We want a corded robot that vacuums the floor of small family pools, up to about 18 m² and 2 m deep. It will sell under our own brand and a contract manufacturer will build it, 30,000 a year. The owner drops it in, switches on the box at the poolside and comes back to a clean floor. It has to work its way up and down the pool by itself, and the owner should be able to set how much its path curves, by hand, because pools come round and square. Emptying must need no tools.

You get our existing poolside box: 24 V DC, 150 W at most, with a timer and an overload stop. It can swap polarity during a run, and we can program the pause and the ramp at each swap. The robot's lead is 9 m and must not drag on the floor. For the shelf and the carton, keep the robot within 450 x 370 mm and 230 mm high with any handle raised, not counting where the lead comes out. It should weigh no more than 4 kg without the lead. Move at least 14 m³/h with a clean filter, catch sand from 0.15 mm up, and hold at least a litre of dirt.

It lives in chlorinated water at 10 to 40 °C and lies in the sun between runs, so IP68 at 2 m. People will haul it out full of water; whatever they lift it by must carry 120 N, and the water should run out on the way without taking the dirt along. Someone will let it run with a blocked filter, and that mustn't break it. Children will be around, so no gap in front of anything the motor turns may be wider than 9 mm.

## Design

**What moves it**

The robot must pump 14 m³/h through a filter anyway, so the first question is whether the same water can also push it. The alternative is driven wheels. At 20 m/min a 115 mm wheel turns at 55 rpm, so a 2,800 rpm motor needs about 51:1, plus a sealed gearbox and a second motor. My mass estimate without those is 3.4 kg, which leaves 0.6 kg for all of it. A jet needs none of it, and the wheels can run free.

The box can swap polarity, so the shaft can reverse. I lay one motor along the body with an impeller and a nozzle at each end; each direction of turning blows out of one end. The other layout is an upright pump with a diverter. A 110 mm motor and a 50 mm duct standing on a filter at 75 mm already reach 235 mm, over the 230 limit before anything holds them. Lying down, the shaft sits 126 mm above the floor and the dome's roof is at 172.5 mm.

Water enters through two slots under the tray, lifts a silicone flap, drops its dirt, rises through a flat mesh panel and leaves by the blowing nozzle.

**The pump, and the impeller that isn't working**

The motor gives 0.25 N m at 2,800 rpm, or 73 W on the shaft. It draws 4.3 A, about 103 W, so some 30 W becomes heat. A soft polyurethane filler leads that to the water at an estimated 0.6 K/W: an 18 K rise, or 58 °C in 40 °C water. No silicone goes into the can, since its vapour ruins brushes.

The impeller is 57 mm across with a 16 mm hub. At 15.5 m³/h (4.3 l/s) the water passes it at 1.8 m/s, while its mean pitch of 68 mm advances 3.2 m/s; the difference makes the pressure. Nine curved vanes behind it take out swirl.

If both impellers were fixed to the shaft, the idle one would churn behind shut flaps. I estimate 0.23 N m for that on top of 0.215 for the working one, beyond even the motor's 0.38 peak. So each impeller runs loose on an acetal sleeve with three ratchet teeth. Its own thrust pulls it into the teeth when it blows; the other way the ramps push it off. The teeth are 2 mm high and the slide is 2.5 mm, so it comes clear. At peak torque each tooth carries about 20 N on 4.9 mm², or 4 MPa. The box must pause for 1 s and ramp up over 2 s so that the teeth meet slowly.

The can is PBT-GF30 with an O-ring and two greased lip seals at each end. One core pin forms both seal seats and the bore that sits on the motor's boss, so the seals run true to the shaft.

**Pushing, steering and small fingers**

Between the vanes in the duct's outlet the water runs at about 2.1 m/s, so its momentum is 4.3 × 2.1 = 9 N; the louvres narrow it further, and I estimate 10 N along the body. Five curved louvres turn it upward by about 27°, which presses the wheels down with some 5 N. That also gives steering: the owner turns the nozzle up to 40° either way, and 5 × sin 40° = 3.2 N then pushes sideways. An O-ring holds the setting. The gaps between the louvres are about 7 mm, so they serve as the finger guard too. From below, a grid with 8 mm slots does that job.

Two leaves and a tongue close each mouth. The mouth leans back 6° and the leaves' hinges lean 3°, so that their weight shuts them; the tongue is polypropylene and floats shut.

**A tray that comes away**

The machine splits at 67 mm height into a tray with wheels and a cover with everything electrical. Two sprung latches hold them together; each opens with a finger, falls outward and stays there, so both hands are free for the cover. The frame's catch slopes 9°, so load draws the latch further shut. To empty: open two latches, lift off the cover, take out the filter and tip the tray.

Between the tray's floor and the filter are 49 mm over roughly 220 × 395 mm, about 4 litres gross. The mesh is 100 µm polyester with about 0.06 m² open, so water crosses it at only 0.07 m/s. The panel clips under a polypropylene carrier that floats up and is sucked against a rib of the frame, so there is no gasket to lose.

A blocked mesh is the hard case. I take 0.1 bar of suction. Each carrier rib then collects load from a 54 mm strip, 0.54 N/mm, and passes it through the grid to a beam of the frame across a 122 mm opening: 0.54 × 122²/8 = 1,000 N mm. The four beams 14 mm deep see about 14 MPa. The two end beams are only 8 mm deep. At the others' thickness of 2.4 mm they would see about 40 MPa, which is close to what ASA bears. So they are 4.8 mm thick, which halves that to 20 MPa; the price is a frame that cools more slowly in its mould.

The brushes lie up in channels. Fixed flat under the floor their bristles would be 8 mm long; in the channels they are 16 mm, so eight times softer, and the weight stays on the wheels. Two acetal skids sit near the ends.

**Lifting it out**

The bar rests on two hollow posts and slides up 17 mm, which leaves 28.5 mm over the roof for fingers and keeps the machine low at rest. With all 120 N in the middle of its 99 mm span, the 17 × 4.4 mm section sees just under 60 MPa; glass-filled PBT takes that, with a strength of about 130 MPa at room temperature. The tray hangs on the latches, at most 60 N each. Water leaves through twenty slots of 3 × 34 mm, closed from below by rubber flaps that open when the robot is lifted; filter mesh over the slots keeps the dirt in.

**Making it**

At 30,000 a year the plastic parts are injection moulded, with drafts of 0.6 to 1.5° on most walls and a wall of about 3 mm on the large ones. ASA goes on most of what the sun reaches, polypropylene where lightness in water or a snap helps (it must be a UV-stabilised grade for wheels, hub caps, latches, tongues and floats), glass-filled grades where load or sealing needs stiffness. The axles are cold-headed 316 stainless, knurled and pressed into the tray. Motor, seals, O-rings, clips, screws, gland and lead are bought.

The lead is 2 × 1.5 mm² in a foamed jacket that floats, with two clip-on floats. Over 9 m and back it loses about 1 V at 4.3 A. It enters through a spiral gland screwed into the motor can's own neck, which stands through the dome, so there is one wet joint, not two. Its moulded plug meets a socket on a small board that carries a thermal cut-out and is to carry the interference filter, whose parts aren't in the model yet.

Assembly runs in two lines. The tray gets flaps, brushes, latches, axles, wheels and filter. The motor gets its board, goes into the can, is potted, capped and leak-tested through the neck, then takes its impellers. The pump is clamped into the dome, nozzles and ducts follow, then frame and grid, fixed by the same six screws. The lead goes in last, so it can be replaced without opening the can.

**Check against the brief**

- Size: met, 406 × 332 mm and 205 mm high with the handle raised, within 450 × 370 and 230 mm.
- Mass: estimated 3.4 kg; to be weighed.
- Supply: met at the rated 4.3 A; the box's limit is 6.25 A.
- Flow: estimated 15.5 m³/h; to be tested. Total torque is about 0.245 N m of the 0.25 rated, so there is almost no reserve. If the first impellers need more than that, their 68 mm pitch must come down.
- Sand from 0.15 mm: the mesh is fine enough, but the 0.2 mm play round each nozzle, some 48 mm², lets a little water past the filter. To be tested.
- A litre of dirt: met, with about 4 litres gross, of which throats, channels and rounded edges take well under one.
- Lead: 9 m, met; it floats, at 68 g a metre against 78 g of water displaced.
- IP68 at 2 m and 40 °C water: to be tested.
- Lifting at 120 N: to be tested. The bar holds on paper. Plain 9 mm stop washers would overlap their seats by only 0.7 mm, so the nozzles' 12 mm washers go here too, for an overlap of (12 − 7.6)/2 = 2.2 mm; the posts are 16 mm wide to take them.
- Draining: to be tested with a dirty mesh.
- Blocked filter: to be tested; on paper the end beams see 20 MPa. That rests on my 0.1 bar, so the real suction must be measured, and with it the motor's torque and heat at no flow.
- Openings: met, 8 mm at most where each is narrowest, against 9 mm allowed.
- Emptying and steering without tools: met by hand latches and nozzles. How far the path bends is to be tested, since I estimate that 2.6 N of the 3.2 N is needed just to skid the tyres. Should the rest turn it too little, the louvres must be steeper.
- Working up and down the pool by itself, and life in sun and chlorine: to be tested.

One more point is open: the bristles reach only 0.5 mm past the floor, so with unlucky mouldings they will merely skim it. A tolerance sum over tray, wheels and brushes has to set their length.

design.py (build123d, millimetres) builds the pieces and their assembly, and ends with product, the parts list, where each made piece names the folder of its shop programs. Its other words: bodies: what moves as one, the first standing still; joins: how the copies of a body hold; joints: a tree, each at 0 in the pose drawn; after: joints that move first; holds_by: the pair that keeps a setting, or hand, or load; lifts_off: kept on by its weight, or free to be pulled out; rolls: how it runs on the floor; cables: drawn only; order: each copy with the way it comes from, and how far; show: about six seconds of the product at work; comes_out: pulls right out; along: threaded on before the wire is fixed; limbs: a latch, tab or flap that bends as part of its piece; yearly: how many are made in a year; spec: the ratings, loads, sizes and flows of such a product; drives: what moves each axis. Part 1 of 3:

FILE: design.py
"""Corded, jet-driven pool floor cleaner. y runs along the body, the cable enters at the -y end."""
import functools
import math

from build123d import *


DRAFT, RIB_DRAFT, SHUT_DRAFT = 1.5, 0.6, 3.5
WALL, GAP = 3, 0.3
SCREW_D, PILOT_D, CLEAR_D, BOSS_D = 3.5, 2.8, 3.9, 7  # thread-forming screws 3.5
LONG_SCREW, SHORT_SCREW = 16, 9.5

# Wheels
TYRE_R, TYRE_W, WHEELBASE, WHEEL_X = 57.5, 29, 274, 135.5
AXLE_Z = TYRE_R
RIM_R, RIM_IN_R, SHOULDER_DROP = 52.2, 50, 1.9
RIM_LUG_R, RIM_LUG_L, RIM_LUG_W, RIM_LUGS = 53.2, 8, 3, 10
TREAD_COUNT, TREAD_W, TREAD_DEPTH, TREAD_RIB = 20, 7, 2.2, 3
DISH_R, DISH_Z, RING_R, RING_Z, WEB = 41.5, 24, 47, 26.5, 2.3
HUB_R, HUB_END, WHEEL_RIBS = 8.6, -5, 8
SPOKE_R, SPOKE_W, SPOKE_Z, KEY_AT, KEY_L, KEY_W = 14, 25, 27.2, 30.5, 21, 2
TRIM_HOOK_Z, TRIM_HOOK_W, TRIM_HOOK_ANGLE, TRIM_FLAT = 18.5, 6, 67.5, RIM_IN_R - 0.4
CAP_R, CAP_HOLE_R = 11, 9.9
AXLE_D, AXLE_HEAD_D, AXLE_HEAD_H, AXLE_L, AXLE_CHAMFER = 10, 15, 2.5, 51.5, 0.6
CLIP_D, CLIP_T, CLIP_Z = 8, 1, DISH_Z + 0.2  # DIN 6799 8
AXLE_BOSS_D, AXLE_GUSSET, AXLE_FIT = 17, 24, 0.04  # the axle is knurled where it is pressed in
SPOKE_ANGLES = (48, -42, 130, 41)

# Tray and shoulder frame
BODY_W, BODY_L, BODY_R = 230, 406, 46
FLOOR_Z, SEAM_Z, DECK_Z, BILGE_R, SHOULDER_R = 10.5, 67, 83.5, 20, 16
BULGE_X, BULGE_TIP, BULGE_ROOT, BULGE_R, BULGE_BLEND = 141, 53, 72, 24, 8
SCALLOP_X, SCALLOP_R, SCALLOP_DEPTH, SCALLOP_RISE = (-44, -15, 15, 44), 13, 5, 28
LIP_H, LIP_T = 3, 1.2
INTAKE_Y, INTAKE_W, INTAKE_L, THROAT_Z, THROAT_WALL = 105, 110, 22, 32, 2.5
KEEPER_X, KEEPER_Y, KEEPER_W, FLAP_T, FLAP_W, FLAP_L = 40, 122, 11, 2, 120, 37
BRUSH_Y, BRUSH_Z, BRUSH_L, BRUSH_W, BRUSH_SCREW_X = 55, 18.5, 170, 14, 78
BRISTLE_D, BRISTLE_PITCH, BRISTLES, BRISTLE_FOLD = 1.4, 5, 28, 0.5  # unbent, the bristles reach so far past the floor
DRAIN_X, DRAIN_SLOT, DRAIN_PITCH, DRAIN_CELLS, DRAIN_MESH = 72, (3, 34), (5, 37), (5, 2), (32, 80)
DRAIN_FLAP_W, DRAIN_T, STUD_X, STUD_PITCH, STUD_D = 40, 1.5, -20, 28, 3.4
SKID_Y, SKID_R, SKID_TOP, SKID_H, SKID_PAD = 185, 9, 16.5, 11, 2.4
LEDGE_Z, LEDGE_L, LEDGE_X, LEDGE_Y, AXLE_RIB = 62.8, 26, 62, 85, 9
RECESS_Z, FLANGE_Z, OPENING_W, OPENING_L = 81, 78, 122, 310
BEAM_L, BEAM_WIDTHS, BEAM_DEPTHS = 136, (4.8, 2.4, 2.4, 2.4, 2.4, 4.8), (8, 14, 14, 14, 14, 8)
SEAL_W, SEAL_L, SEAL_R, SEAL_LIFT = 208, 384, 35, 0.2

# Latches
LATCH_W, LATCH_T, SCOOP_X, SCOOP_W = 58, 2.6, 127, 44
GRIP_Z, GRIP_PITCH, GRIP_RIBS, GRIP_W = 53, 2.5, 9, 30
PIVOT_X, PIVOT_Z, STUB_D, STUB_L, LATCH_OPEN, BED_GAP = 128, 20.5, 5, 4.5, 79, 0.5
BEAD_X, BEAD_L, CATCH_Z, CATCH_SLOPE, BEAD_LEAD, LATCH_PRELOAD = 131.5, 3.5, 75.3, 9, 24, 0.3
RETAINER_X, RETAINER_W, RETAINER_SCREW, STOP_X = 109.5, 70, (115.5, 24), 122.4

# Dome: height, half width, half length, corner radius
DOME_ROWS = [(83, 87.5, 180.5, 35), (85.5, 82, 173.5, 31), (89.5, 77.5, 168.5, 29), (95, 73, 165, 28), (103, 67, 162, 27),
             (114, 60, 158, 26), (126, 53, 152.5, 25), (138, 46.5, 146, 24), (148, 41, 140, 23), (157, 34.5, 134, 21),
             (164, 27, 127.5, 19), (168.5, 20, 121, 16), (171.3, 12.5, 112, 11), (172.5, 6, 102, 5)]
DOME_WALL, FOOT_W, FOOT_L, FOOT_R = 2.5, 176, 362, 35.5
ROOF_Z, CRADLE_Z = DOME_ROWS[-1][0], 157
TAB_X, TAB_TIP, TAB_ROOT, APRON_Z = 112, 44, 68, 73
DOME_SCREWS = [(x, y) for x in (-69, 69) for y in (-115, 0, 115)]
GLAND_Y, PAD_R, PAD_Z = -67.2, 16.5, 179.5
GLAND_THREAD, GLAND_PITCH, GLAND_THREAD_L, GLAND_FLATS = 16, 1.5, 10, 22  # M16 x 1.5
HANDLE_Y, HANDLE_L, HANDLE_W, HANDLE_Z, HANDLE_T = 11.5, 118, 17, 184, 4.4
POST_PITCH, POST_D = 99, 16
STEM_D, STEM_WASHER_D, GUIDE_Z, HANDLE_TRAVEL = 7.4, 12, 176, 17  # pulled up, the bar leaves 28 for the fingers
FUNNEL_D, FUNNEL_Z, FUNNEL_ANGLE = 16, 169, 30  # a cone leads each stem's washer into its post

# Pump, along its own axis from the middle of the robot
AXIS_Z, EAR_X, EAR_TOP, CLAMP_Y, CLAMP_W, CLAMP_GAP = 126, 36.2, 1.5, 22, 12, 0.25
CAN_R, CAN_END, CAN_BORE_R, COLLAR_R, CAN_LUG_X, CAN_PEG_D, MOTOR_PLAY = 28.5, 80, 26.45, 30.4, 33, 4, 0.25
MOTOR_R, MOTOR_FACE, MOTOR_PCD, MOTOR_BOSS_D, MOTOR_BOSS_L = 25, 55, 38, 13, 7
MOTOR_KEY_R, MOTOR_KEY_W, MOTOR_KEY_Z = 23, 3, 51
SPACER_L, MOTOR_SCREW_L, BOARD_R, BOARD_HOLE_R, BOARD_T, BOARD_NOTCH_AT, BOARD_NOTCH_R = 8, 16, 24, 9.1, 1.6, 25, 3
BOARD_Z = MOTOR_FACE + SPACER_L
BOARD_TOP = BOARD_Z + BOARD_T
INLET_W, INLET_T, INLET_MOUTH, INLET_DEPTH, INLET_PIN, INLET_LUG = 10.2, 5.2, 24.4, 6, (2.5, 11.3), (5.5, 21.3)  # XT30
TERMINAL, TERMINAL_HOLE, PROTECTOR_PINS, PROTECTOR_HOLE, CORE_D, CORE_X = (5.5, -19.5), 1.7, [(12, 18), (12, 12.6)], 1.3, 2.6, 1.5
NECK_D, NECK_BORE, NECK_FLOOR, NECK_TOP, NECK_CORD, JACKET_END = 22, 14.2, 29, PAD_Z + GAP - AXIS_Z, 1.5, 33  # O-ring 16 x 1.5
NECK_RECESS, NECK_THREAD_L = 1.15, 12.5
SHAFT_D, SHAFT_END_D, SHAFT_FLAT, SHAFT_END, SHAFT_WASHER_T = 8, 6, 2.4, 132, 1.6
SEAL_T, SEALS = 7, {"Inner seal": (16, 72.5), "Outer seal": (19, 80.5)}  # shaft seals 8 x 16 x 7 and 8 x 19 x 7: outside and seat
SPIGOT_R, SPIGOT_Z, GROOVE_L, CORD, SQUEEZED = 26.3, 72, 3.5, 2, 1.55  # O-rings 52 x 2 and 13 x 2
IMPELLER_Z, IMPELLER_R, IMPELLER_HUB_R, IMPELLER_H, BLADES, BLADE_SPAN, BLADE_PITCH, BLADE_CAMBER = 104, 28.5, 8, 16, 4, 74, 68, 24
CLUTCH_D, CLUTCH_PLAY, CLUTCH_FLANGE, CLUTCH_SLIDE, TEETH, TOOTH_H, TOOTH_L, TOOTH_LAND = 10, 0.3, 2.5, 2.5, 3, 2, 5, 1.5
CLUTCH_Z, CLUTCH_END = IMPELLER_Z - TOOTH_H - CLUTCH_FLANGE, IMPELLER_Z + IMPELLER_H + CLUTCH_SLIDE
DUCT_IN, DUCT_STEP, DUCT_OUT, DUCT_EAR = 100, 142.7, 150, 107
DUCT_BORE_R, DUCT_R, OUTLET_R, SPOUT_R, GUIDE_HUB = 29.4, 32.3, 28, 30.4, 138
VANES, VANE_T, VANE_LEAN, VANE_CURL = 9, 1.5, 1.5, 18

# Nozzles
MOUTH_Z, SKIRT_Z, SKIRT_R, SKIRT_WALL, NOZZLE_PLAY, NOZZLE_TURN = 166, 120, 38.3, 1.8, 0.2, 40
MOUTH_SLANT, LEAF_TILT = -6, 3  # the mouth leans back and the leaves' hinges lean together, so that their weight shuts them
LEAF_R, LEAF_X, LEAF_T, LEAF_FACE, LEAF_BEVEL, LEAF_DROP, LEAF_OPEN = 35, 27.5, 2, 1.5, 4, 0.8, 80
BARREL_R, BARREL_L, PIN_D, PIN_L, EYE_R = 2, 29, 2, 3.5, 2.5
HINGE_Z = LEAF_FACE - BARREL_R
TONGUE_Y, TONGUE_R, TONGUE_FLARE, TONGUE_BARREL, TONGUE_OPEN = -25.5, 6.3, 19, 14, 50
SEAT_R, SEAT_FLAT, SEAT_T, SOCKET_R, SLEEVE_R, SLEEVE_Z, SEAT_HUB_R = 35.8, 35.2, 2, 30.8, 34.2, 143, 3.8
JET_R, LOUVRE_Y, LOUVRE_PITCH, LOUVRES, LOUVRE_T, LOUVRE_ANGLES, LOUVRE_SPAN = 30, -14, 8.5, 5, 1.4, (4, 35), (-11.7, -2.5)

# Filter and guard
CARRIER_INSET, CARRIER_T, CARRIER_RIB, MESH_T, PANEL_T, GRID_T = 3.6, 2.5, 6.6, 0.5, 2.5, 2.5
CARRIER_Z = LEDGE_Z + PANEL_T + MESH_T + CARRIER_T
PANEL_W, PANEL_L, PANEL_R, PANEL_RIM, PANEL_BAR, PANEL_CELLS = 212, 388, 37, 8, 5, (3, 7)
PANEL_HOOK_Y, PANEL_HOOK_W, PANEL_SPRING_L, PANEL_NOTCH_Y = (-105, 0, 105), 12, 46, 52
GRID_W, GRID_L, GRID_SLOT, GRID_CELLS = 150, 324, (25, 8), (4, 28)

# Cable, gland and floats
CABLE_D, GLAND_NUT_H, SPIRAL_START, SPIRAL_R, SPIRAL_BEND, SPIRAL_HEADING, SPIRAL_TURNS = 10, 30, 36, 55, 49, 18, 6
FLOAT_R, FLOAT_L, FLOAT_END_R, FLOAT_WALL, FLOAT_CATCH_X, FLOAT_CATCH_W = 22, 113, 16, 1.8, 22, 17
FLOATS = [((38, 75, 259.5), 12, -21, 28), ((46, 187, 190), -11, -38, 10)]  # middle, heading, rise, roll
CABLE_CREST, CABLE_DROP, JACKET_BORE, FLOAT_GRIP = (15.5, -13, 279), (36, 249, 85), 6.6, 0.4
PLUG_AT, PLUG_HEADING, PLUG_R = (5, 305, 14), 40, 13

LOW = (Align.CENTER, Align.CENTER, Align.MIN)
SIDES = (1, -1)
MOUTH = Pos(0, 0, MOUTH_Z) * Rot(MOUTH_SLANT, 0, 0)


def tan(degrees):
    return math.tan(math.radians(degrees))


def polar(r, degrees):
    return r * math.cos(math.radians(degrees)), r * math.sin(math.radians(degrees))


def mirrored(x, y):
    return [(s * x, y) for s in SIDES]


def drafted(outline, z0, z1, draft=DRAFT):
    """The outline stands at z0 and narrows toward z1."""
    face = outline.faces()[0]
    face = face if face.normal_at().Z > 0 else -face
    way = (0, 0, abs(z1 - z0))
    solid = Solid.extrude_taper(face, way, draft) if draft else Solid.extrude(face, way)
    return Pos(0, 0, z0) * (solid if z1 > z0 else solid.mirror(Plane.XY))


def rounded(w, l, r=0, at=(0, 0)):
    with BuildSketch() as outline:
        with Locations(at):
            RectangleRounded(w, l, r) if r else Rectangle(w, l)
    return outline.sketch


def polygon(points):
    return Face(Wire.make_polygon([(*p, 0) for p in points]))


def block(w, l, z0, z1, at=(0, 0), r=0, draft=0):
    return drafted(rounded(w, l, r, at), z0, z1, draft)


def peg(d, z0, z1, at=(0, 0), draft=0):
    """A round boss or core pin, d across at z0."""
    h, base = abs(z1 - z0), Plane((*at, z0), x_dir=(1, 0, 0), z_dir=(0, 0, z1 - z0))
    return Solid.make_cone(d / 2, d / 2 - h * tan(draft), h, base) if draft else Solid.make_cylinder(d / 2, h, base)


def turned(points):
    """A profile of (radius, z), turned about z."""
    return Solid.revolve(Face(Wire.make_polygon([(r, 0, z) for r, z in points])), 360, Axis.Z)


def across(outline, width):
    """An outline of (x, z), drawn out along y to both sides."""
    return Plane.XZ.location * drafted(outline, -width / 2, width / 2, 0)


def around(shape, count, start=0):
    return [Rot(0, 0, start + 360 * k / count) * shape for k in range(count)]


def rib(profile, root, z0, z1):
    """A radial rib of that (radius, z) profile, root thick at z0 and thinner toward z1."""
    return (across(polygon(profile), 2 * root) & block(400, root, z0, z1, draft=RIB_DRAFT)).solid()


# ---------------------------------------------------------------- tray and shoulder frame

def body_plan(inset):
    with BuildSketch() as plan:
        RectangleRounded(BODY_W, BODY_L, BODY_R)
        side = BODY_W / 2
        half = [(side, -BULGE_ROOT), (BULGE_X, -BULGE_TIP), (BULGE_X, BULGE_TIP), (side, BULGE_ROOT)]
        Polygon(*half, *[(-x, -y) for x, y in half], align=None)
        fillet([v for v in plan.vertices() if abs(abs(v.X) - BULGE_X) < 0.01], BULGE_R)
        fillet([v for v in plan.vertices() if abs(abs(v.Y) - BULGE_ROOT) < 0.01], BULGE_BLEND)
        if inset:
            offset(amount=-inset)
    return plan.sketch


def tub(inset, end_z, radius):
    """The body from the seam to its floor or deck, with the edge there rolled."""
    way = math.copysign(1, end_z - SEAM_Z)
    with BuildPart() as body:
        add(drafted(body_plan(inset), SEAM_Z, end_z - way * inset))
        fillet(body.faces().sort_by(Axis.Z)[-1 if way > 0 else 0].edges(), radius - inset)
    return body.part


def bulge_section(inset):
    with BuildSketch() as section:
        low, high, x = FLOOR_Z + inset, DECK_Z - inset, BULGE_X - inset
        Polygon((0, low), (x - (SEAM_Z - low) * tan(DRAFT), low), (x, SEAM_Z), (x - (high - SEAM_Z) * tan(DRAFT), high), (0, high), align=None)
        fillet(section.vertices().group_by(Axis.Y)[0].sort_by(Axis.X)[-1], BILGE_R - inset)
        fillet(section.vertices().group_by(Axis.Y)[-1].sort_by(Axis.X)[-1], SHOULDER_R - inset)
    return section.sketch


def latch_bed(grow, start_x, end_z, opening):
    """The bed of a latch in the tray or frame, with a further opening; grown by a wall, the pad behind it."""
    with BuildSketch() as section:
        add(bulge_section(LATCH_T + BED_GAP + grow))
        add(polygon(opening), mode=Mode.SUBTRACT)
    lean = abs(end_z - SEAM_Z) * tan(RIB_DRAFT)
    bed = block(60, LATCH_W + 2 * (GAP + grow + lean), end_z, SEAM_Z, (start_x - grow + 30, 0), draft=RIB_DRAFT)
    return around((bed - across(section.sketch, 2 * LATCH_W)).solid(), 2)


def tray_beds(grow):
    """Each has room below for the latch's knuckle."""
    roof = PIVOT_Z + STUB_D / 2 + GAP + BED_GAP + grow
    return latch_bed(grow, STOP_X, FLOOR_Z - 1, [(0, 0), (200, 0), (200, roof), (0, roof)])


def frame_beds(grow):
    """Each is topped by the ramp behind whose crest the latch's bead is drawn in."""
    ramp = [(x, CATCH_Z - grow + (x - BEAD_X) * tan(CATCH_SLOPE)) for x in (0, 200)]
    return latch_bed(grow, TAB_X - DOME_WALL - GAP, DECK_Z + 1, [*ramp, (200, 100), (0, 100)])


RETAINER_Z = PIVOT_Z - STUB_D / 2 - 2 * GAP / 3
RETAINER_SCREWS = [(s * RETAINER_SCREW[0], t * RETAINER_SCREW[1]) for s in SIDES for t in SIDES]


def retainer_pockets(grow, end_x):
    start_x = RETAINER_X - 2 * GAP - grow
    return around(block(end_x - start_x, RETAINER_W + 4 * GAP + 2 * grow, FLOOR_Z - 1, RETAINER_Z + grow, ((start_x + end_x) / 2, 0), draft=DRAFT), 2)


def brush_channels(grow):
    return around(block(BRUSH_L + 2 + 2 * grow, BRUSH_W + 1.5 + 2 * grow, FLOOR_Z - 1, BRUSH_Z + grow, (0, BRUSH_Y), 4.5 + grow, DRAFT), 2)


def scallops(grow):
    bilge = Pos(0, BODY_L / 2 - BILGE_R - 1, FLOOR_Z + BILGE_R) * Rot(SCALLOP_RISE, 0, 0)
    groove = Pos(0, 0, SCALLOP_DEPTH - BILGE_R - SCALLOP_R) * Rot(90, 0, 0) * peg(2 * (SCALLOP_R + grow), -40, 40)
    return [s for x in SCALLOP_X for s in around(Pos(x, 0, 0) * bilge * groove, 2)]


AXLES = [Rot(0, 0, turn) * Plane((WHEEL_X, y, AXLE_Z), x_dir=(0, 1, 0), z_dir=(1, 0, 0)).location
         for turn in (0, 180) for y in (-WHEELBASE / 2, WHEELBASE / 2)]
AXLE_SEAT = BODY_W / 2 - WALL - (SEAM_Z - AXLE_Z + AXLE_HEAD_D / 2) * tan(DRAFT) - WHEEL_X
KEEPER_SCREWS = [(s * x, s * KEEPER_Y) for s in SIDES for x in (-KEEPER_X, KEEPER_X)]
BRUSH_SCREWS = [(s * x, s * BRUSH_Y) for s in SIDES for x in (-BRUSH_SCREW_X, 0, BRUSH_SCREW_X)]
STUDS = [(STUD_X, y) for y in (-STUD_PITCH, 0, STUD_PITCH)]


def make_tray():
    floor_top = FLOOR_Z + WALL
    with BuildPart() as room:
        add(tub(WALL, FLOOR_Z, BILGE_R))
        add(scallops(WALL), mode=Mode.SUBTRACT)
        add(tray_beds(WALL) + retainer_pockets(WALL, BULGE_X + 1) + brush_channels(WALL), mode=Mode.SUBTRACT)
        add(around(block(20, RETAINER_W + 5, FLOOR_Z, PIVOT_Z + STUB_D / 2 + WALL, (PIVOT_X + 10 - STUB_D / 2 - WALL, 0), draft=DRAFT), 2), mode=Mode.SUBTRACT)
        add([block(BOSS_D + 4, BOSS_D, RETAINER_Z, RETAINER_Z + SHORT_SCREW, (x + math.copysign(2, x), y), 2.5, 1) for x, y in RETAINER_SCREWS], mode=Mode.SUBTRACT)
        throats = [block(INTAKE_W + 2 * THROAT_WALL + 2, INTAKE_L + 2 * THROAT_WALL + 2, FLOOR_Z, THROAT_Z, (0, s * INTAKE_Y), 5, 2.5) for s in SIDES]
        add(throats, mode=Mode.SUBTRACT)
        add([peg(BOSS_D + 1.5, FLOOR_Z, THROAT_Z, at, 1) for at in KEEPER_SCREWS], mode=Mode.SUBTRACT)
        add([peg(BOSS_D + 0.5, BRUSH_Z, BRUSH_Z + LONG_SCREW, at, 1) for at in BRUSH_SCREWS], mode=Mode.SUBTRACT)
        add([peg(2 * (SKID_R + WALL) + 1, FLOOR_Z, SKID_TOP + SKID_PAD, (0, s * SKID_Y), DRAFT) for s in SIDES], mode=Mode.SUBTRACT)
        # ribs on which the filter lies; a pair of them stiffens the wall at each axle
        side_ribs = (LEDGE_Y, WHEELBASE / 2 - AXLE_RIB, WHEELBASE / 2 + AXLE_RIB)
        ledges = [block(LEDGE_L, 2.6, FLOOR_Z, LEDGE_Z, (s * (BODY_W / 2 - 1), t * y), draft=RIB_DRAFT) for s in SIDES for t in SIDES for y in side_ribs]
        ledges += [block(2.6, LEDGE_L, FLOOR_Z, LEDGE_Z, (t * LEDGE_X, s * (BODY_L / 2 - 1)), draft=RIB_DRAFT) for s in SIDES for t in SIDES]
        add(ledges, mode=Mode.SUBTRACT)
    with BuildPart() as tray:
        add(tub(0, FLOOR_Z, BILGE_R))
        add(scallops(0), mode=Mode.SUBTRACT)
        add(tray_beds(0) + retainer_pockets(0, PIVOT_X + STUB_D / 2 + 2 * GAP) + brush_channels(0), mode=Mode.SUBTRACT)
        # bearings that hang on the latches' stubs; the retainers close them below
        with BuildSketch(Plane.XZ):
            with Locations(*mirrored(PIVOT_X, PIVOT_Z - 5 - GAP / 3)):
                SlotCenterToCenter(10, STUB_D + GAP, rotation=90)
        extrude(amount=LATCH_W / 2 + STUB_L + 1, both=True, mode=Mode.SUBTRACT)
        add([peg(PILOT_D, RETAINER_Z, RETAINER_Z + SHORT_SCREW - 2, at, RIB_DRAFT) for at in RETAINER_SCREWS], mode=Mode.SUBTRACT)
        root, tip = AXLE_SEAT + 2, HUB_END - 0.5
        gusset = Rot(0, 0, -90) * rib([(6, root), (AXLE_GUSSET, root), (AXLE_BOSS_D / 2 - 1, tip - 0.5), (6, tip - 0.5)], 2.2, root, tip)
        add([at * shape for at in AXLES for shape in (peg(AXLE_BOSS_D, root, tip, draft=1), gusset)])
        add(room.part, mode=Mode.SUBTRACT)
        add([at * peg(AXLE_D - AXLE_FIT, AXLE_SEAT - 1, HUB_END) for at in AXLES], mode=Mode.SUBTRACT)
        # tongue that locates the shoulder frame, clear of the bulges
        with BuildSketch(Plane.XY.offset(SEAM_Z)):
            RectangleRounded(BODY_W - 2 * (WALL - LIP_T), BODY_L - 2 * (WALL - LIP_T), BODY_R - WALL + LIP_T)
            RectangleRounded(BODY_W - 2 * WALL, BODY_L - 2 * WALL, BODY_R - WALL, mode=Mode.SUBTRACT)
            Rectangle(2 * BODY_W, 2 * (BULGE_ROOT + BULGE_BLEND), mode=Mode.SUBTRACT)
        extrude(amount=LIP_H)
        add([block(INTAKE_W + 2, INTAKE_L + 2, FLOOR_Z, THROAT_Z, (0, s * INTAKE_Y), 2.5, 2.5) for s in SIDES], mode=Mode.SUBTRACT)
        add([peg(PILOT_D, THROAT_Z, floor_top + 1, at, RIB_DRAFT) for at in KEEPER_SCREWS], mode=Mode.SUBTRACT)
        add([peg(PILOT_D, BRUSH_Z, BRUSH_Z + LONG_SCREW - 2, at, RIB_DRAFT) for at in BRUSH_SCREWS], mode=Mode.SUBTRACT)
        add([peg(2 * SKID_R + 1.6, FLOOR_Z - 1, SKID_TOP, (0, s * SKID_Y), DRAFT) for s in SIDES], mode=Mode.SUBTRACT)
        with BuildSketch(Plane.XY.offset(FLOOR_Z)):
            with PolarLocations(DRAIN_X, 2):
                with GridLocations(*DRAIN_PITCH, *DRAIN_CELLS):
                    SlotOverall(*DRAIN_SLOT[::-1], rotation=90)
                with Locations(*STUDS):
                    Circle(STUD_D / 2)
        extrude(amount=WALL, mode=Mode.SUBTRACT)
        add([peg(CLEAR_D, SKID_TOP, SKID_TOP + SKID_PAD, (0, s * SKID_Y)) for s in SIDES], mode=Mode.SUBTRACT)
    return tray.part


def foot_plan(grow):
    """The dome's foot, with a tab toward each latch."""
    with BuildSketch() as plan:
        RectangleRounded(FOOT_W, FOOT_L, FOOT_R)
        half = [(FOOT_W / 2, -TAB_ROOT), (TAB_X, -TAB_TIP), (TAB_X, TAB_TIP), (FOOT_W / 2, TAB_ROOT)]
        Polygon(*half, *[(-x, -y) for x, y in half], align=None)
        if grow:
            offset(amount=grow)
    return plan.sketch


def make_shoulder_frame():
    seal_z = CARRIER_Z + SEAL_LIFT
    with BuildPart() as room:
        add(tub(WALL, DECK_Z, SHOULDER_R))
        add(drafted(foot_plan(WALL), FLANGE_Z, DECK_Z, 0), mode=Mode.SUBTRACT)
        add(frame_beds(WALL - 0.5), mode=Mode.SUBTRACT)
        # rib against which the filter carrier floats and the suction presses it, all round
        outer = block(SEAL_W + 0.4, SEAL_L + 0.4, DECK_Z, seal_z, r=SEAL_R, draft=1)
        add(outer - block(SEAL_W - 3.4, SEAL_L - 3.4, seal_z, DECK_Z, r=SEAL_R - 2, draft=1), mode=Mode.SUBTRACT)
    with BuildPart() as frame:
        add(tub(0, DECK_Z, SHOULDER_R))
        add(drafted(foot_plan(GAP), RECESS_Z, DECK_Z, 0), mode=Mode.SUBTRACT)
        add(frame_beds(0), mode=Mode.SUBTRACT)
        add(room.part, mode=Mode.SUBTRACT)
        with BuildSketch(Plane.XY.offset(SEAM_Z)):
            RectangleRounded(BODY_W - 2 * (WALL - LIP_T - GAP), BODY_L - 2 * (WALL - LIP_T - GAP), BODY_R - WALL + LIP_T + GAP)
            RectangleRounded(BODY_W - 4 * WALL, BODY_L - 4 * WALL, BODY_R - 2 * WALL, mode=Mode.SUBTRACT)
        extrude(amount=LIP_H + GAP, mode=Mode.SUBTRACT)
        with BuildSketch(Plane.XY.offset(FLANGE_Z)):
            RectangleRounded(OPENING_W, OPENING_L, 15)
            with Locations(*DOME_SCREWS):
                Circle(CLEAR_D / 2)
        extrude(amount=RECESS_Z - FLANGE_Z, mode=Mode.SUBTRACT)
        # a beam over each rib of the filter carrier takes the suction of a clogged mesh
        for k, (width, depth) in enumerate(zip(BEAM_WIDTHS, BEAM_DEPTHS)):
            add(block(BEAM_L, width, FLANGE_Z, FLANGE_Z + depth, (0, (k + 1 - PANEL_CELLS[1] / 2) * PANEL_PITCH[1]), draft=RIB_DRAFT))
    return frame.part


def latch_scoop():
    """The finger's room at the top of a latch."""
    depth = SCOOP_X - TAB_X
    r = (SCOOP_W ** 2 / 4 + depth ** 2) / (2 * depth)
    return peg(2 * r, DECK_Z + 1, CATCH_Z + 1, (SCOOP_X - r, 0), DRAFT)


def both_ways(outline, width):
    """An outline of (x, z), drawn out along y with draft to both sides."""
    return [Plane.XZ.location * drafted(outline, 0, s * width / 2, RIB_DRAFT) for s in SIDES]


def make_latch():
    """It hangs the tray on its stubs and springs over the frame's ramp; its weight lies outside the stubs, so it falls open and stays."""
    bilge = Vector(BULGE_X - BILGE_R - 1, FLOOR_Z + BILGE_R)
    foot = Pos(PIVOT_X, PIVOT_Z) * Rot(0, 0, math.degrees(math.atan2(PIVOT_Z - bilge.Y, PIVOT_X - bilge.X)))
    bead = Pos(BEAD_X, CATCH_Z - LATCH_PRELOAD) * polygon([(-BEAD_L, BEAD_L * tan(BEAD_LEAD)), (0, 0), (1.2, 1.6), (4.4, 2.2), (-BEAD_L, 7.5)])
    with BuildSketch() as strap:
        add(bulge_section(0))
        add(bulge_section(LATCH_T), mode=Mode.SUBTRACT)
        add(foot * rounded(20, LATCH_T, at=(10, 0)))
        add(bulge_section(0), mode=Mode.INTERSECT)
        add(foot * rounded(40, 40, at=(0, -LATCH_T / 2 - 20)), mode=Mode.SUBTRACT)
        add(rounded(2 * (TAB_X + GAP), 400), mode=Mode.SUBTRACT)
    with BuildPart() as latch:
        add(both_ways(strap.sketch, LATCH_W) + both_ways(bead, LATCH_W))
        for d, start, end in ((STUB_D + 1, 0, LATCH_W / 2), (STUB_D, LATCH_W / 2, LATCH_W / 2 + STUB_L)):
            add([Plane.XZ.location * peg(d, s * start, s * end, (PIVOT_X, PIVOT_Z), RIB_DRAFT) for s in SIDES])
        add(latch_scoop(), mode=Mode.SUBTRACT)
        # grip ribs, in an arrow that points the way it opens
        for k in range(GRIP_RIBS):
            z = GRIP_Z - k * GRIP_PITCH
            x = BULGE_X - (SEAM_Z - z) * tan(DRAFT)
            add(both_ways(polygon([(x - 1, z - 0.9), (x + 0.4, z - 0.6), (x + 0.4, z + 0.6), (x - 1, z + 0.9)]), GRIP_W * (1 - k / GRIP_RIBS)))
    return latch.part


def make_latch_retainer():
    """Its arms keep the stubs in their bearings, and the open latch rests on its edge."""
    end_x = PIVOT_X + STUB_D / 2 - GAP
    with BuildPart() as retainer:
        with BuildSketch():
            add(rounded(end_x - RETAINER_X, RETAINER_W, 1, ((end_x + RETAINER_X) / 2, 0)))
            add(rounded(20, LATCH_W + 4 * GAP, at=(STOP_X + 10, 0)), mode=Mode.SUBTRACT)
            with Locations(*RETAINER_SCREWS[:2]):
                Circle(CLEAR_D / 2, mode=Mode.SUBTRACT)
        extrude(amount=WALL)
    return retainer.part


# ---------------------------------------------------------------- dome and handle

def dome_loft(rows):
    return Solid.make_loft([Pos(0, 0, z) * rounded(2 * a, 2 * b, r).faces()[0].outer_wire() for z, a, b, r in rows])


def inner_rows():
    """The dome's rows, each a wall further in along its normal; the first reaches past the foot."""
    rows = []
    for k, (z, a, b, r) in enumerate(DOME_ROWS):
        below, above = DOME_ROWS[max(k - 1, 0)], DOME_ROWS[min(k + 1, len(DOME_ROWS) - 1)]
        side, end = (math.atan2(below[i] - above[i], above[0] - below[0]) for i in (1, 2))
        dz, da = DOME_WALL * math.sin(side), DOME_WALL * math.cos(side)
        db = (DOME_WALL - dz * math.sin(end)) / math.cos(end)
        rows.append((z - dz, a - da, b - db, r - max(da, db)))
    z, a, b, r = rows[0]
    return [(z - 0.5, a - 2, b - 2, r - 2), *rows[1:]]


PUMP = Pos(0, 0, AXIS_Z) * Rot(90, 0, 0)
ENDS = [PUMP, Rot(0, 0, 180) * PUMP]
POSTS = [(0, HANDLE_Y + s * POST_PITCH / 2) for s in SIDES]
CLAMP_SCREWS = [(x, s * CLAMP_Y) for s in SIDES for x in (-EAR_X, EAR_X)]
DUCT_SCREWS = [(x, s * DUCT_EAR) for s in SIDES for x in (-EAR_X, EAR_X)]


def gland_pad(inset):
    with BuildSketch() as plan:
        with Locations((0, GLAND_Y)):
            Rectangle(2 * (PAD_R - inset) + 1, 2 * (PAD_R - inset) + 1)
        fillet(plan.vertices().group_by(Axis.Y)[-1], 11 - inset)
        fillet(plan.vertices().group_by(Axis.Y)[0], PAD_R - 1 - inset)
    return drafted(plan.sketch, ROOF_Z - 12, PAD_Z - inset, 2)


def nozzle_body(grow, z0, z1):
    """The nozzle widens toward its mouth just as the dome's hole does, so that the two fit closely all round."""
    return turned([(0, z0), *[(SKIRT_R + grow + (z - SKIRT_Z) * tan(RIB_DRAFT), z) for z in (z0, z1)], (0, z1)])


def nozzle_holes():
    return [end * nozzle_body(NOZZLE_PLAY, SKIRT_Z - 3, BODY_L) for end in ENDS]


def aprons():
    """Each tab turns down behind the finger's room of its latch."""
    return around(block(DOME_WALL, LATCH_W, RECESS_Z, APRON_Z, (TAB_X - DOME_WALL / 2, 0), draft=DRAFT), 2)


@functools.cache
def dome_outside():
    with BuildPart() as outside:
        add(dome_loft(DOME_ROWS))
        add(drafted(foot_plan(0), RECESS_Z, DECK_Z, 0))
        add(aprons())
        add(gland_pad(0))
        fillet(outside.faces().sort_by(Axis.Z)[-1].edges(), 1.2)
        add(peg(NECK_D + 0.6, PAD_Z - DOME_WALL, PAD_Z, (0, GLAND_Y)), mode=Mode.SUBTRACT)
        add([peg(POST_D, ROOF_Z - 1.5, HANDLE_Z, at, 1) for at in POSTS])
    return outside.part


@functools.cache
def dome_room():
    """The inside of the dome, with its bosses, saddles and guides."""
    seat = AXIS_Z + EAR_TOP
    with BuildPart() as room:
        add(dome_loft(inner_rows()))
        add(gland_pad(DOME_WALL))
        add([end * peg(2 * (SKIRT_R + DOME_WALL + 0.7), CRADLE_Z, BODY_L) for end in ENDS], mode=Mode.SUBTRACT)  # cradles under the nozzles
        saddle = block(2 * EAR_X, 2.2, ROOF_Z, seat + 1, draft=RIB_DRAFT) - PUMP * peg(2 * CAN_R, -5, 5)
        add([Pos(0, s * CLAMP_Y, 0) * saddle for s in SIDES], mode=Mode.SUBTRACT)
        add([peg(BOSS_D + 0.7, ROOF_Z - 8, seat, at, RIB_DRAFT) for at in CLAMP_SCREWS + DUCT_SCREWS], mode=Mode.SUBTRACT)
        add([peg(BOSS_D + 1, AXIS_Z - 14, RECESS_Z, at, 1) for at in DOME_SCREWS], mode=Mode.SUBTRACT)
        add([peg(STEM_WASHER_D + 0.7, ROOF_Z - 5, GUIDE_Z, at, RIB_DRAFT) for at in POSTS])
        add([peg(FUNNEL_D, FUNNEL_Z, ROOF_Z, at, FUNNEL_ANGLE) for at in POSTS])
        add([peg(PILOT_D, seat, seat + 20, at, RIB_DRAFT) for at in CLAMP_SCREWS + DUCT_SCREWS])
        add([peg(PILOT_D, RECESS_Z, RECESS_Z + 14, at, RIB_DRAFT) for at in DOME_SCREWS])
    return room.part


def post_holes():
    return [peg(STEM_D + 0.4, HANDLE_Z, GUIDE_Z, at, RIB_DRAFT) for at in POSTS]


def make_dome():
    with BuildPart() as dome:
        add(dome_outside())
        add(dome_room(), mode=Mode.SUBTRACT)
        add(nozzle_holes() + post_holes(), mode=Mode.SUBTRACT)
    return dome.part


STEM_FOOT = GUIDE_Z - HANDLE_TRAVEL


def make_handle():
    """The bar lies on the dome's hollow posts, and pulls up until the washers on its stems meet the guides."""
    foot = STEM_FOOT - HANDLE_Z
    with BuildPart() as handle:
        add(block(HANDLE_W, HANDLE_L, 0, HANDLE_T, r=7, draft=3))
        fillet(handle.faces().sort_by(Axis.Z)[-1].edges(), 1.5)
        stem = [(PILOT_D / 2, foot), (STEM_D / 2 + foot * tan(RIB_DRAFT), foot), (STEM_D / 2, 0), (0, 0), (0, -1), (PILOT_D / 2 + foot * tan(RIB_DRAFT), -1)]
        with Locations((0, POST_PITCH / 2), (0, -POST_PITCH / 2)):
            add(turned(stem))
    return handle.part


# ---------------------------------------------------------------- pump (z along the shaft, y up)

GROOVE_R = SPIGOT_R + SQUEEZED
NECK = Pos(0, 0, -GLAND_Y) * Rot(-90, 0, 0)


def can_bore(side):
    """The room for the board (1) or for the motor (-1), with the groove for the cap's O-ring at its mouth."""
    r, step = CAN_BORE_R - 0.3 if side > 0 else MOTOR_R + MOTOR_PLAY, side * (CAN_END - GROOVE_L)
    return turned([(0, MOTOR_KEY_Z), (r, MOTOR_KEY_Z), (CAN_BORE_R, step), (GROOVE_R, step), (GROOVE_R + 0.03, side * (CAN_END - 0.7)), (GROOVE_R + 0.4, side * CAN_END), (0, side * CAN_END)])


def make_motor_can():
    lug_in, collar, up = CAN_END - 15, CAN_END - GROOVE_L - 2, Rot(-90, 0, 0)
    end = [(CAN_R, collar - 3), (COLLAR_R, collar), (COLLAR_R, CAN_END), (0, CAN_END)]
    with BuildPart() as can:
        add(turned([(r, -z) for r, z in end[::-1]] + end))
        for s in SIDES:
            for x in (-CAN_LUG_X, CAN_LUG_X):
                add(Pos(x, 0, 0) * turned([(0, s * CAN_END), (BOSS_D / 2, s * CAN_END), (BOSS_D / 2, s * lug_in), (0, s * (lug_in - 1))]))
            add(block(2 * CAN_LUG_X, 3, s * (lug_in + 1), s * CAN_END))
        add(NECK * peg(NECK_D + 0.6, CAN_R - 4, NECK_TOP, draft=RIB_DRAFT))
        add([Pos(0, 0, s * CLAMP_Y) * up * peg(CAN_PEG_D, 1 - CAN_R, -CAN_R - WALL, draft=RIB_DRAFT) for s in SIDES])  # keys in the clamps
        add([can_bore(s) for s in SIDES], mode=Mode.SUBTRACT)
        # a key takes the motor's torque, and sets the board's socket under the neck
        add(block(MOTOR_KEY_W, 4, MOTOR_KEY_Z, MOTOR_FACE + 4, (0, -MOTOR_KEY_R - 2), draft=RIB_DRAFT))
        add([peg(PILOT_D, s * CAN_END, s * (lug_in + 1), (x, 0), RIB_DRAFT) for s in SIDES for x in (-CAN_LUG_X, CAN_LUG_X)], mode=Mode.SUBTRACT)
        # the neck takes the gland's M16 x 1.5 and its O-ring
        recess_r, recess_z, thread_end = GLAND_THREAD / 2 + NECK_CORD + 0.4, NECK_TOP - NECK_RECESS, NECK_TOP - NECK_THREAD_L
        add(NECK * turned([(0, NECK_TOP), (recess_r, NECK_TOP), (recess_r, recess_z), (GLAND_THREAD / 2, recess_z), (GLAND_THREAD / 2, thread_end),
                           (NECK_BORE / 2 + 0.15, thread_end), (NECK_BORE / 2, NECK_FLOOR), (0, NECK_FLOOR)]), mode=Mode.SUBTRACT)
        add(NECK * block(INLET_W + 1.6, INLET_T + 1.6, NECK_FLOOR, CAN_R - 4, r=1, draft=SHUT_DRAFT), mode=Mode.SUBTRACT)
    return can.part


SLEEVE_TIP = MOTOR_FACE + SQUEEZED
NOSE_Z = SEALS["Outer seal"][1] + SEAL_T + 1


def make_motor_cap():
    """Its sleeve sits on the motor's boss; one core pin forms that bore and both seal seats, so the seals run true to the shaft."""
    flange, pilot_r, lean = CAN_END + WALL, MOTOR_BOSS_D / 2 + 0.03, SEAL_T / 2 * tan(RIB_DRAFT)
    seats = [point for d, z in SEALS.values() for point in ((d / 2 - lean, z), (d / 2 + lean, z + SEAL_T), (d / 2 + 0.45, z + SEAL_T + 1))]
    bore = [(pilot_r + 0.5, SLEEVE_TIP), (pilot_r, SLEEVE_TIP + 0.5), (pilot_r + 0.16, seats[0][1]), *seats]
    with BuildPart() as cap:
        add(turned([*bore, (12, NOSE_Z), (12.1, flange), (COLLAR_R, flange), (COLLAR_R, CAN_END), (SPIGOT_R + 0.03, CAN_END), (SPIGOT_R - 0.05, SPIGOT_Z + 1),
                    (SPIGOT_R - 0.5, SPIGOT_Z), (24, SPIGOT_Z), (23.8, CAN_END), (11.5, CAN_END), (10.4, SPIGOT_Z - 1), (8.65, SPIGOT_Z - 2.5), (8.5, SLEEVE_TIP)]))
        with BuildSketch(Plane.XY.offset(CAN_END)):
            SlotCenterToCenter(2 * CAN_LUG_X, 10)
            Circle(CAN_R - 1, mode=Mode.SUBTRACT)
            with PolarLocations(CAN_LUG_X, 2):
                Circle(CLEAR_D / 2, mode=Mode.SUBTRACT)
        extrude(amount=WALL)
        add(around(rib([(9.5, CAN_END), (9.5, SPIGOT_Z + 1), (25, SPIGOT_Z + 1), (25, CAN_END)], 1.8, CAN_END, SPIGOT_Z), 4, 45))
    return cap.part


def make_motor_clamp():
    """Its ears stand off the dome's bosses, so that the screws draw it tight on the can."""
    seat = EAR_TOP - CLAMP_GAP
    with BuildSketch(Plane.XZ) as section:
        Circle(CAN_R + WALL)
        add(rounded(100, 100, at=(0, seat - WALL + 50)), mode=Mode.SUBTRACT)
        add(rounded(2 * (EAR_X + 4.5), WALL, at=(0, seat - WALL / 2)))
        Circle(CAN_R, mode=Mode.SUBTRACT)
        add(rounded(2 * CAN_R, 10, at=(0, 5)), mode=Mode.SUBTRACT)
    with BuildPart() as clamp:
        extrude(section.sketch, amount=CLAMP_W, both=True)
        add(block(100, CLAMP_W, seat, -40, draft=1), mode=Mode.INTERSECT)
        add([peg(CLEAR_D, seat, seat - WALL, (s * EAR_X, 0)) for s in SIDES], mode=Mode.SUBTRACT)
        add(peg(CAN_PEG_D + 0.5, -CAN_R - WALL, 1 - CAN_R), mode=Mode.SUBTRACT)
    return clamp.part


def blade_rise(angle):
    """The pitch grows by twice the camber from the leading edge to the trailing edge."""
    return IMPELLER_H / 2 + (BLADE_PITCH * angle + BLADE_CAMBER * (angle ** 2 / BLADE_SPAN - BLADE_SPAN / 4)) / 360


def radial(angle, r0, r1, z0, z1):
    return Wire.make_polygon([(*polar(r, angle), z) for r, z in ((r0, z0), (r1, z0), (r1, z1), (r0, z1))])


def clutch_teeth():
    """Their square faces drive the way that blows; the other way their ramps push the impeller off."""
    tooth = Plane.YZ.location * drafted(polygon([(0, 0), (TOOTH_L, 0), (TOOTH_LAND, TOOTH_H), (0, TOOTH_H)]), 0, IMPELLER_HUB_R, 0)
    return around((tooth & peg(2 * IMPELLER_HUB_R - 0.8, 0, TOOTH_H)) - peg(CLUTCH_D - 1, 0, TOOTH_H), TEETH)


def make_clutch_sleeve():
    """The nut clamps it on the shaft's flat; the impeller spins and slides on it, in water."""
    length = CLUTCH_END - CLUTCH_Z
    with BuildPart() as sleeve:
        add(peg(2 * IMPELLER_HUB_R, 0, CLUTCH_FLANGE, draft=1))
        add(peg(CLUTCH_D, CLUTCH_FLANGE, length, draft=RIB_DRAFT))
        chamfer(sleeve.faces().sort_by(Axis.Z)[-1].edges(), 0.3)
        add([Pos(0, 0, CLUTCH_FLANGE) * tooth for tooth in clutch_teeth()])
        with BuildSketch(mode=Mode.PRIVATE) as bore:
            Circle(SHAFT_END_D / 2 + 0.2)
            add(rounded(4, 8, at=(SHAFT_FLAT + 2.17, 0)), mode=Mode.SUBTRACT)
        add([drafted(bore.sketch, z, length / 2, RIB_DRAFT) for z in (0, length)], mode=Mode.SUBTRACT)
    return sleeve.part


def make_impeller():
    """Its own thrust holds it in the sleeve's teeth while it blows, and off them while it idles; it weighs next to nothing in water."""
    # share of the span, thickness along the shaft
    stations = [(-0.5, 1.2), (-0.38, 1.7), (-0.25, 2), (-0.12, 2.1), (0, 2.2)]
    stations += [(-f, t) for f, t in stations[-2::-1]]
    sections = [radial(f * BLADE_SPAN, IMPELLER_HUB_R - 1, IMPELLER_R, blade_rise(f * BLADE_SPAN) - t / 2, blade_rise(f * BLADE_SPAN) + t / 2) for f, t in stations]
    with BuildPart() as impeller:
        add(turned([(0, 0), (IMPELLER_HUB_R - 0.1, 0), (IMPELLER_HUB_R, IMPELLER_H / 2), (IMPELLER_HUB_R - 0.1, IMPELLER_H), (0, IMPELLER_H)]))
        add(around(Solid.make_loft(sections), BLADES))
        add([Rot(180, 0, 0) * tooth for tooth in clutch_teeth()])
        add(peg(CLUTCH_D + CLUTCH_PLAY, -TOOTH_H, IMPELLER_H, draft=RIB_DRAFT), mode=Mode.SUBTRACT)
    return impeller.part


STOP_W, LUG_W, LUG_L = 2.2, 8, 6
STOP_ANGLE = NOZZLE_TURN + math.degrees(math.asin(LUG_W / 2 / (DUCT_R + GAP)) + math.asin(STOP_W / 2 / (DUCT_R + GAP)))


def vane_line():
    """Angle and z along a guide vane, from the outlet back to the edge that meets the impeller's swirl."""
    return [(VANE_LEAN * f + VANE_CURL * f ** 2, DUCT_OUT - f * (DUCT_OUT - GUIDE_HUB)) for f in (0, 0.25, 0.5, 0.75, 1)]

def vane_parting():
    """All that lies beyond the parting, which runs down each vane and ramps up to the next."""
    line, sector = vane_line(), 360 / VANES
    land = (sector - line[-1][0]) / 3
    line = [(-land, DUCT_OUT), *line, (line[-1][0] + land, GUIDE_HUB), (sector - land, DUCT_OUT)]
    return around(Solid.make_loft([radial(a, SEAT_HUB_R + 1, OUTLET_R + 1, z, DUCT_OUT + 1) for a, z in line], ruled=True), VANES)


def make_duct():
    hub_r = SEAT_HUB_R + 2.75
    with BuildPart() as duct:
        add(turned([(DUCT_BORE_R + 1.5, DUCT_IN), (DUCT_R, DUCT_IN), (DUCT_R - 0.5, DUCT_STEP), (SPOUT_R + 0.05, DUCT_STEP), (SPOUT_R - 0.05, DUCT_OUT),
                    (OUTLET_R, DUCT_OUT), (OUTLET_R + 0.15, GUIDE_HUB), (DUCT_BORE_R - 0.4, GUIDE_HUB - 6), (DUCT_BORE_R, DUCT_IN + 3)]))
        # the hub on which the nozzle turns, and guide vanes; behind them hub and bore draw toward the outlet
        add(peg(2 * hub_r, DUCT_OUT, GUIDE_HUB, draft=RIB_DRAFT))
        behind = turned([(hub_r - 0.2, GUIDE_HUB - 1), (OUTLET_R + 0.2, GUIDE_HUB - 1), (OUTLET_R + 0.35, DUCT_OUT + 2), (hub_r - 0.35, DUCT_OUT + 2)])
        add([behind & sector for sector in vane_parting()], mode=Mode.SUBTRACT)
        section = rounded(OUTLET_R - SEAT_HUB_R, VANE_T, at=((OUTLET_R + SEAT_HUB_R) / 2 + 1, 0)).faces()[0].outer_wire()
        add(around(Solid.make_loft([Pos(0, 0, z) * Rot(0, 0, a) * section for a, z in vane_line()]), VANES))
        add(peg(2 * SEAT_HUB_R + 0.55, DUCT_OUT, GUIDE_HUB, draft=RIB_DRAFT), mode=Mode.SUBTRACT)
        # the ears pass through the dome's hole; they are forked, so that this hole centres the nozzle
        ear = polygon([(DUCT_R - 1, DUCT_IN), (SKIRT_R, DUCT_IN), (SKIRT_R - 0.15, DUCT_EAR + 5), (DUCT_R - 1, DUCT_EAR + 10)])
        add(around(across(ear, 2 * EAR_TOP), 2))
        with BuildSketch(Plane.XZ):
            with Locations(*[(s * (EAR_X + 2), DUCT_EAR) for s in SIDES]):
                SlotCenterToCenter(4, CLEAR_D)
        extrude(amount=EAR_TOP, both=True, mode=Mode.SUBTRACT)
        stop = rib([(DUCT_R - 1, DUCT_IN), (SLEEVE_R + 0.4, DUCT_IN), (SLEEVE_R, DUCT_STEP - 0.5), (DUCT_R - 1, DUCT_STEP - 0.5)], STOP_W + 0.8, DUCT_IN, DUCT_STEP)
        add([Rot(0, 0, s * STOP_ANGLE - 90) * stop for s in SIDES])
    return duct.part


def tongue_plan(grow, foot):
    """The tongue's outline from its round tip down to foot."""
    r, middle = TONGUE_R + grow, -TONGUE_R - GAP
    x, y = polar(r, TONGUE_FLARE)
    wide = x + (middle + y - foot) * tan(TONGUE_FLARE)
    with BuildSketch() as plan:
        with BuildLine():
            ThreePointArc((x, middle + y), (0, middle + r), (-x, middle + y))
            Polyline((-x, middle + y), (-wide, foot), (wide, foot), (x, middle + y))
        make_face()
    return plan.sketch


# Hinges in the mouth: z along the pin, the flap toward -x, y outward
LEAF_PLACES = [Pos(s * LEAF_X, 0) * Rot(0, 0, 90 - s * (90 - LEAF_TILT)) for s in SIDES]
LEAF_HINGES = [at * Plane((0, 0, HINGE_Z), x_dir=(1, 0, 0), z_dir=(0, -1, 0)).location for at in LEAF_PLACES]
TONGUE_HINGE = Plane((0, TONGUE_Y, HINGE_Z), x_dir=(0, -1, 0), z_dir=(-1, 0, 0)).location
# place, length, swing, and how far the flap's face lies before the pin
HINGES = [*[(hinge, BARREL_L, LEAF_OPEN, BARREL_R - LEAF_DROP) for hinge in LEAF_HINGES], (TONGUE_HINGE, TONGUE_BARREL, TONGUE_OPEN, LEAF_T / 2)]
FLAP_EDGE = EYE_R + GAP


def beyond_hinges(inset):
    """All of the mouth that lies further out than inset from the leaves' pins."""
    return [at * rounded(40, 100, at=(20 - inset, 0)) for at in LEAF_PLACES]


def knuckle(length, face):
    """The pins end in cones, on whose tips the flap turns lightly."""
    end = [(BARREL_R, length / 2), (PIN_D / 2, length / 2), (PIN_D / 2, length / 2 + PIN_L - 0.6), (0.3, length / 2 + PIN_L), (0, length / 2 + PIN_L)]
    with BuildPart() as part:
        add(turned([(r, -z) for r, z in end[::-1]] + end))
        add(block(FLAP_EDGE + 0.5, LEAF_T, -length / 2, length / 2, (-(FLAP_EDGE + 0.5) / 2, face - LEAF_T / 2)))
    return part.part


def make_right_leaf():
    with BuildPart() as leaf:
        with BuildSketch(Plane.XY.offset(LEAF_FACE - LEAF_T)):
            Circle(LEAF_R)
            add([*beyond_hinges(FLAP_EDGE), rounded(100, 100, at=(GAP / 2 - 50, 0)), tongue_plan(GAP, -40)], mode=Mode.SUBTRACT)
        extrude(amount=LEAF_T)
        add(LEAF_HINGES[0] * knuckle(BARREL_L, BARREL_R))
        bevel = polygon([(-FLAP_EDGE - LEAF_BEVEL, BARREL_R), (-FLAP_EDGE, BARREL_R - LEAF_DROP), (0, BARREL_R - LEAF_DROP), (0, BARREL_R + 1), (-FLAP_EDGE - LEAF_BEVEL, BARREL_R + 1)])
        add(LEAF_HINGES[0] * (drafted(bevel, -LEAF_R, LEAF_R, 0) - peg(2 * BARREL_R, -LEAF_R, LEAF_R)), mode=Mode.SUBTRACT)
    return leaf.part


def make_left_leaf():
    with BuildPart() as leaf:
        add(make_right_leaf())
        mirror(about=Plane.YZ, mode=Mode.REPLACE)
    return leaf.part


def make_tongue():
    """It lies a little behind the leaves, with its weight behind its pins; in water it floats shut."""
    with BuildPart() as tongue:
        add(drafted(tongue_plan(0, TONGUE_Y + FLAP_EDGE), HINGE_Z - LEAF_T / 2, HINGE_Z + LEAF_T / 2, 0))
        add(TONGUE_HINGE * knuckle(TONGUE_BARREL, LEAF_T / 2))
    return tongue.part


def along_axis(outline, reach):
    """An outline in the slanted mouth, drawn out to both sides along the nozzle's axis."""
    return Solid.extrude(Pos(0, 0, -reach) * MOUTH * outline.faces()[0], (0, 0, 2 * reach))


def hinge_span(hinge, length, flare):
    """A stretch of a hinge, cut along the nozzle's axis, that widens (1) or narrows (-1) outward."""
    middle, reach = (MOUTH * hinge).position, 8
    along = Vector(Plane(hinge).z_dir)
    frame = Plane(middle, x_dir=along, z_dir=(0, 0, 1)).location
    return frame * block(length + 2 * reach * tan(1), 2 * reach, flare * reach, -flare * reach, draft=1)


def make_nozzle():
    with BuildSketch() as opening:
        Circle(LEAF_R + GAP + 0.1)
        add(beyond_hinges(EYE_R), mode=Mode.SUBTRACT)
        add([at * rounded(4 * EYE_R, BARREL_L + 2 * GAP + 0.2, at=(-EYE_R, 0)) for at in LEAF_PLACES])
        with BuildSketch(mode=Mode.SUBTRACT):
            add(tongue_plan(0, -40))
            add(rounded(60, 60, at=(0, TONGUE_Y + EYE_R - 0.1 + 30)), mode=Mode.SUBTRACT)
            add(rounded(TONGUE_BARREL + 2 * GAP, 2 * EYE_R + 0.4, at=(0, TONGUE_Y)), mode=Mode.SUBTRACT)
    with BuildPart() as nozzle:
        add(nozzle_body(0, SKIRT_Z, MOUTH_Z + 10))
        split(bisect_by=Plane(MOUTH), keep=Keep.BOTTOM)
        fillet(nozzle.faces().sort_by(Axis.Z)[-1].edges(), 1.2)
        add(peg(2 * (SKIRT_R - SKIRT_WALL), SKIRT_Z, MOUTH_Z + 10, draft=RIB_DRAFT) - MOUTH * block(100, 100, -WALL, 20), mode=Mode.SUBTRACT)
        add(along_axis(opening.sketch, WALL + 1), mode=Mode.SUBTRACT)
        # eyes over the pins, open behind so that they draw from the mould; the step on each stops its flap
        for hinge, length, swing, face in HINGES:
            stop = -FLAP_EDGE * math.cos(math.radians(swing)) + face * math.sin(math.radians(swing))
            eye = polygon([(0.15 - EYE_R, 0), (EYE_R + 1, 0), (EYE_R + 0.4, 3.9), (stop, 3.9), (stop, EYE_R), (-1.3, EYE_R - 0.35), (0.6 - EYE_R, 1.6)])
            add((MOUTH * hinge * drafted(eye, -length, length, 0) & hinge_span(hinge, length + 2 * (PIN_L + 1.7), -1)) - hinge_span(hinge, length + 2 * GAP + 0.4, 1))
            with BuildSketch(mode=Mode.PRIVATE) as pocket:
                with Locations((0, -2)):
                    SlotCenterToCenter(4, PIN_D + GAP, rotation=90)
            add(MOUTH * hinge * drafted(pocket.sketch, -length, length, 0) & hinge_span(hinge, length + 2 * (PIN_L + GAP), -1), mode=Mode.SUBTRACT)
        # ticks every 20 degrees
        tick = block(5, 1.6, SKIRT_Z, SKIRT_Z + 30, (SKIRT_R, 0), draft=RIB_DRAFT) - nozzle_body(-0.2, SKIRT_Z, MOUTH_Z)
        add([Rot(0, 0, 90 + a) * tick for a in range(-NOZZLE_TURN, NOZZLE_TURN + 1, 20)], mode=Mode.SUBTRACT)
    return nozzle.part


def seat_opening(grow):
    with BuildSketch() as opening:
        Circle(JET_R + grow)
        add([*beyond_hinges(FLAP_EDGE + 1.6 - grow), rounded(100, 100, at=(0, TONGUE_Y + FLAP_EDGE + 1.7 - grow - 50))], mode=Mode.SUBTRACT)
    return opening.sketch


def louvre_line(k, offset):
    """Three points (y, z) along a louvre, offset from its middle toward its hollow side."""
    first, last = map(math.radians, LOUVRE_ANGLES)
    r, y = (LOUVRE_SPAN[1] - LOUVRE_SPAN[0]) / (math.sin(last) - math.sin(first)), LOUVRE_Y + k * LOUVRE_PITCH
    z = MOUTH_Z + LOUVRE_SPAN[0] + (y + LOUVRE_PITCH / 2) * tan(MOUTH_SLANT)
    return [(y + r * math.cos(first) - (r - offset) * math.cos(a), z - r * math.sin(first) + (r - offset) * math.sin(a)) for a in (first, (first + last) / 2, last)]


def louvres():
    """They turn the jet upward by about 27 degrees, so that a turned nozzle pushes sideways; their gaps of 7 keep a child's finger out."""
    with BuildSketch() as sections:
        for k in range(LOUVRES):
            hollow, back = louvre_line(k, LOUVRE_T / 2), louvre_line(k, -LOUVRE_T / 2)
            with BuildLine():
                ThreePointArc(*hollow)
                ThreePointArc(*back)
                Line(hollow[0], back[0])
                Line(hollow[-1], back[-1])
            make_face()
    return [Rot(0, 0, 90) * across(face, 2 * JET_R) for face in sections.faces()]


def louvre_parting():
    """All that lies behind the parting, which climbs each louvre and ramps down to the next."""
    teeth = [louvre_line(k, (n - 1) * LOUVRE_T / 4)[n] for k in range(LOUVRES) for n in range(3)]
    return Rot(0, 0, 90) * across(polygon([(teeth[0][0], 0), *teeth, (JET_R, DUCT_OUT), (JET_R, 0)]), 4 * JET_R)


def make_nozzle_seat():
    back, rim = -WALL - SEAT_T, LEAF_FACE - LEAF_T
    with BuildPart() as seat:
        add(turned([(SOCKET_R + 1.35, SLEEVE_Z), (SLEEVE_R, SLEEVE_Z), (SLEEVE_R + 0.25, MOUTH_Z), (SOCKET_R - 0.2, MOUTH_Z), (SOCKET_R, SLEEVE_Z + 2.6), (SOCKET_R + 1.25, SLEEVE_Z + 2.6)]))
        add(MOUTH * block(100, 100, back + 1, 20), mode=Mode.SUBTRACT)
        add(peg(2 * SEAT_R, SLEEVE_Z, MOUTH_Z + 5) & MOUTH * block(100, 100, back, -WALL, (SEAT_FLAT - 50, 0)))  # its flat hides the gate's stub
        add(drafted(seat_opening(1.5), MOUTH_Z + 5, DUCT_OUT - 2, RIB_DRAFT) & MOUTH * block(100, 100, LOUVRE_SPAN[0], rim))
        add(drafted(seat_opening(0), MOUTH_Z + 5, DUCT_OUT - 2, RIB_DRAFT) & MOUTH * block(100, 100, LOUVRE_SPAN[0] - 1, 5), mode=Mode.SUBTRACT)
        add(drafted(seat_opening(0.25), DUCT_OUT - 2, MOUTH_Z + 5, RIB_DRAFT) & louvre_parting(), mode=Mode.SUBTRACT)
        add([louvre & drafted(seat_opening(0.6), DUCT_OUT, MOUTH_Z + 5, 0) for louvre in louvres()])
        add(MOUTH * drafted(tongue_plan(GAP, TONGUE_Y), HINGE_Z - LEAF_T / 2, LEAF_FACE, 0), mode=Mode.SUBTRACT)
        # posts that close the nozzle's eyes behind the pins
        for hinge, length, *_ in HINGES:
            for s in SIDES:
                add(MOUTH * hinge * block(PIN_D - 0.2, 1.5, s * (length / 2 + 0.7), s * (length / 2 + PIN_L - 0.2), (0, -(PIN_D + GAP) / 2 - 0.75)))
        add(peg(2 * SEAT_HUB_R + 3, MOUTH_Z, DUCT_OUT, draft=RIB_DRAFT) - MOUTH * block(100, 100, HINGE_Z - LEAF_T / 2 - GAP, 20))
        add(peg(2 * SEAT_HUB_R, DUCT_OUT, GUIDE_HUB - 0.2, draft=RIB_DRAFT))
        add(peg(PILOT_D, GUIDE_HUB - 0.2, DUCT_OUT - 1, draft=RIB_DRAFT), mode=Mode.SUBTRACT)
        add(peg(2 * SEAT_HUB_R - 2, MOUTH_Z, DUCT_OUT + 2, draft=1), mode=Mode.SUBTRACT)
        lug = rib([(DUCT_R, SLEEVE_Z), (SLEEVE_R - 0.3, SLEEVE_Z), (SLEEVE_R - 0.4, SLEEVE_Z - LUG_L), (DUCT_R + 0.1, SLEEVE_Z - LUG_L)], LUG_W, SLEEVE_Z, SLEEVE_Z - LUG_L)
        add(Rot(0, 0, -90) * lug)
    return seat.part
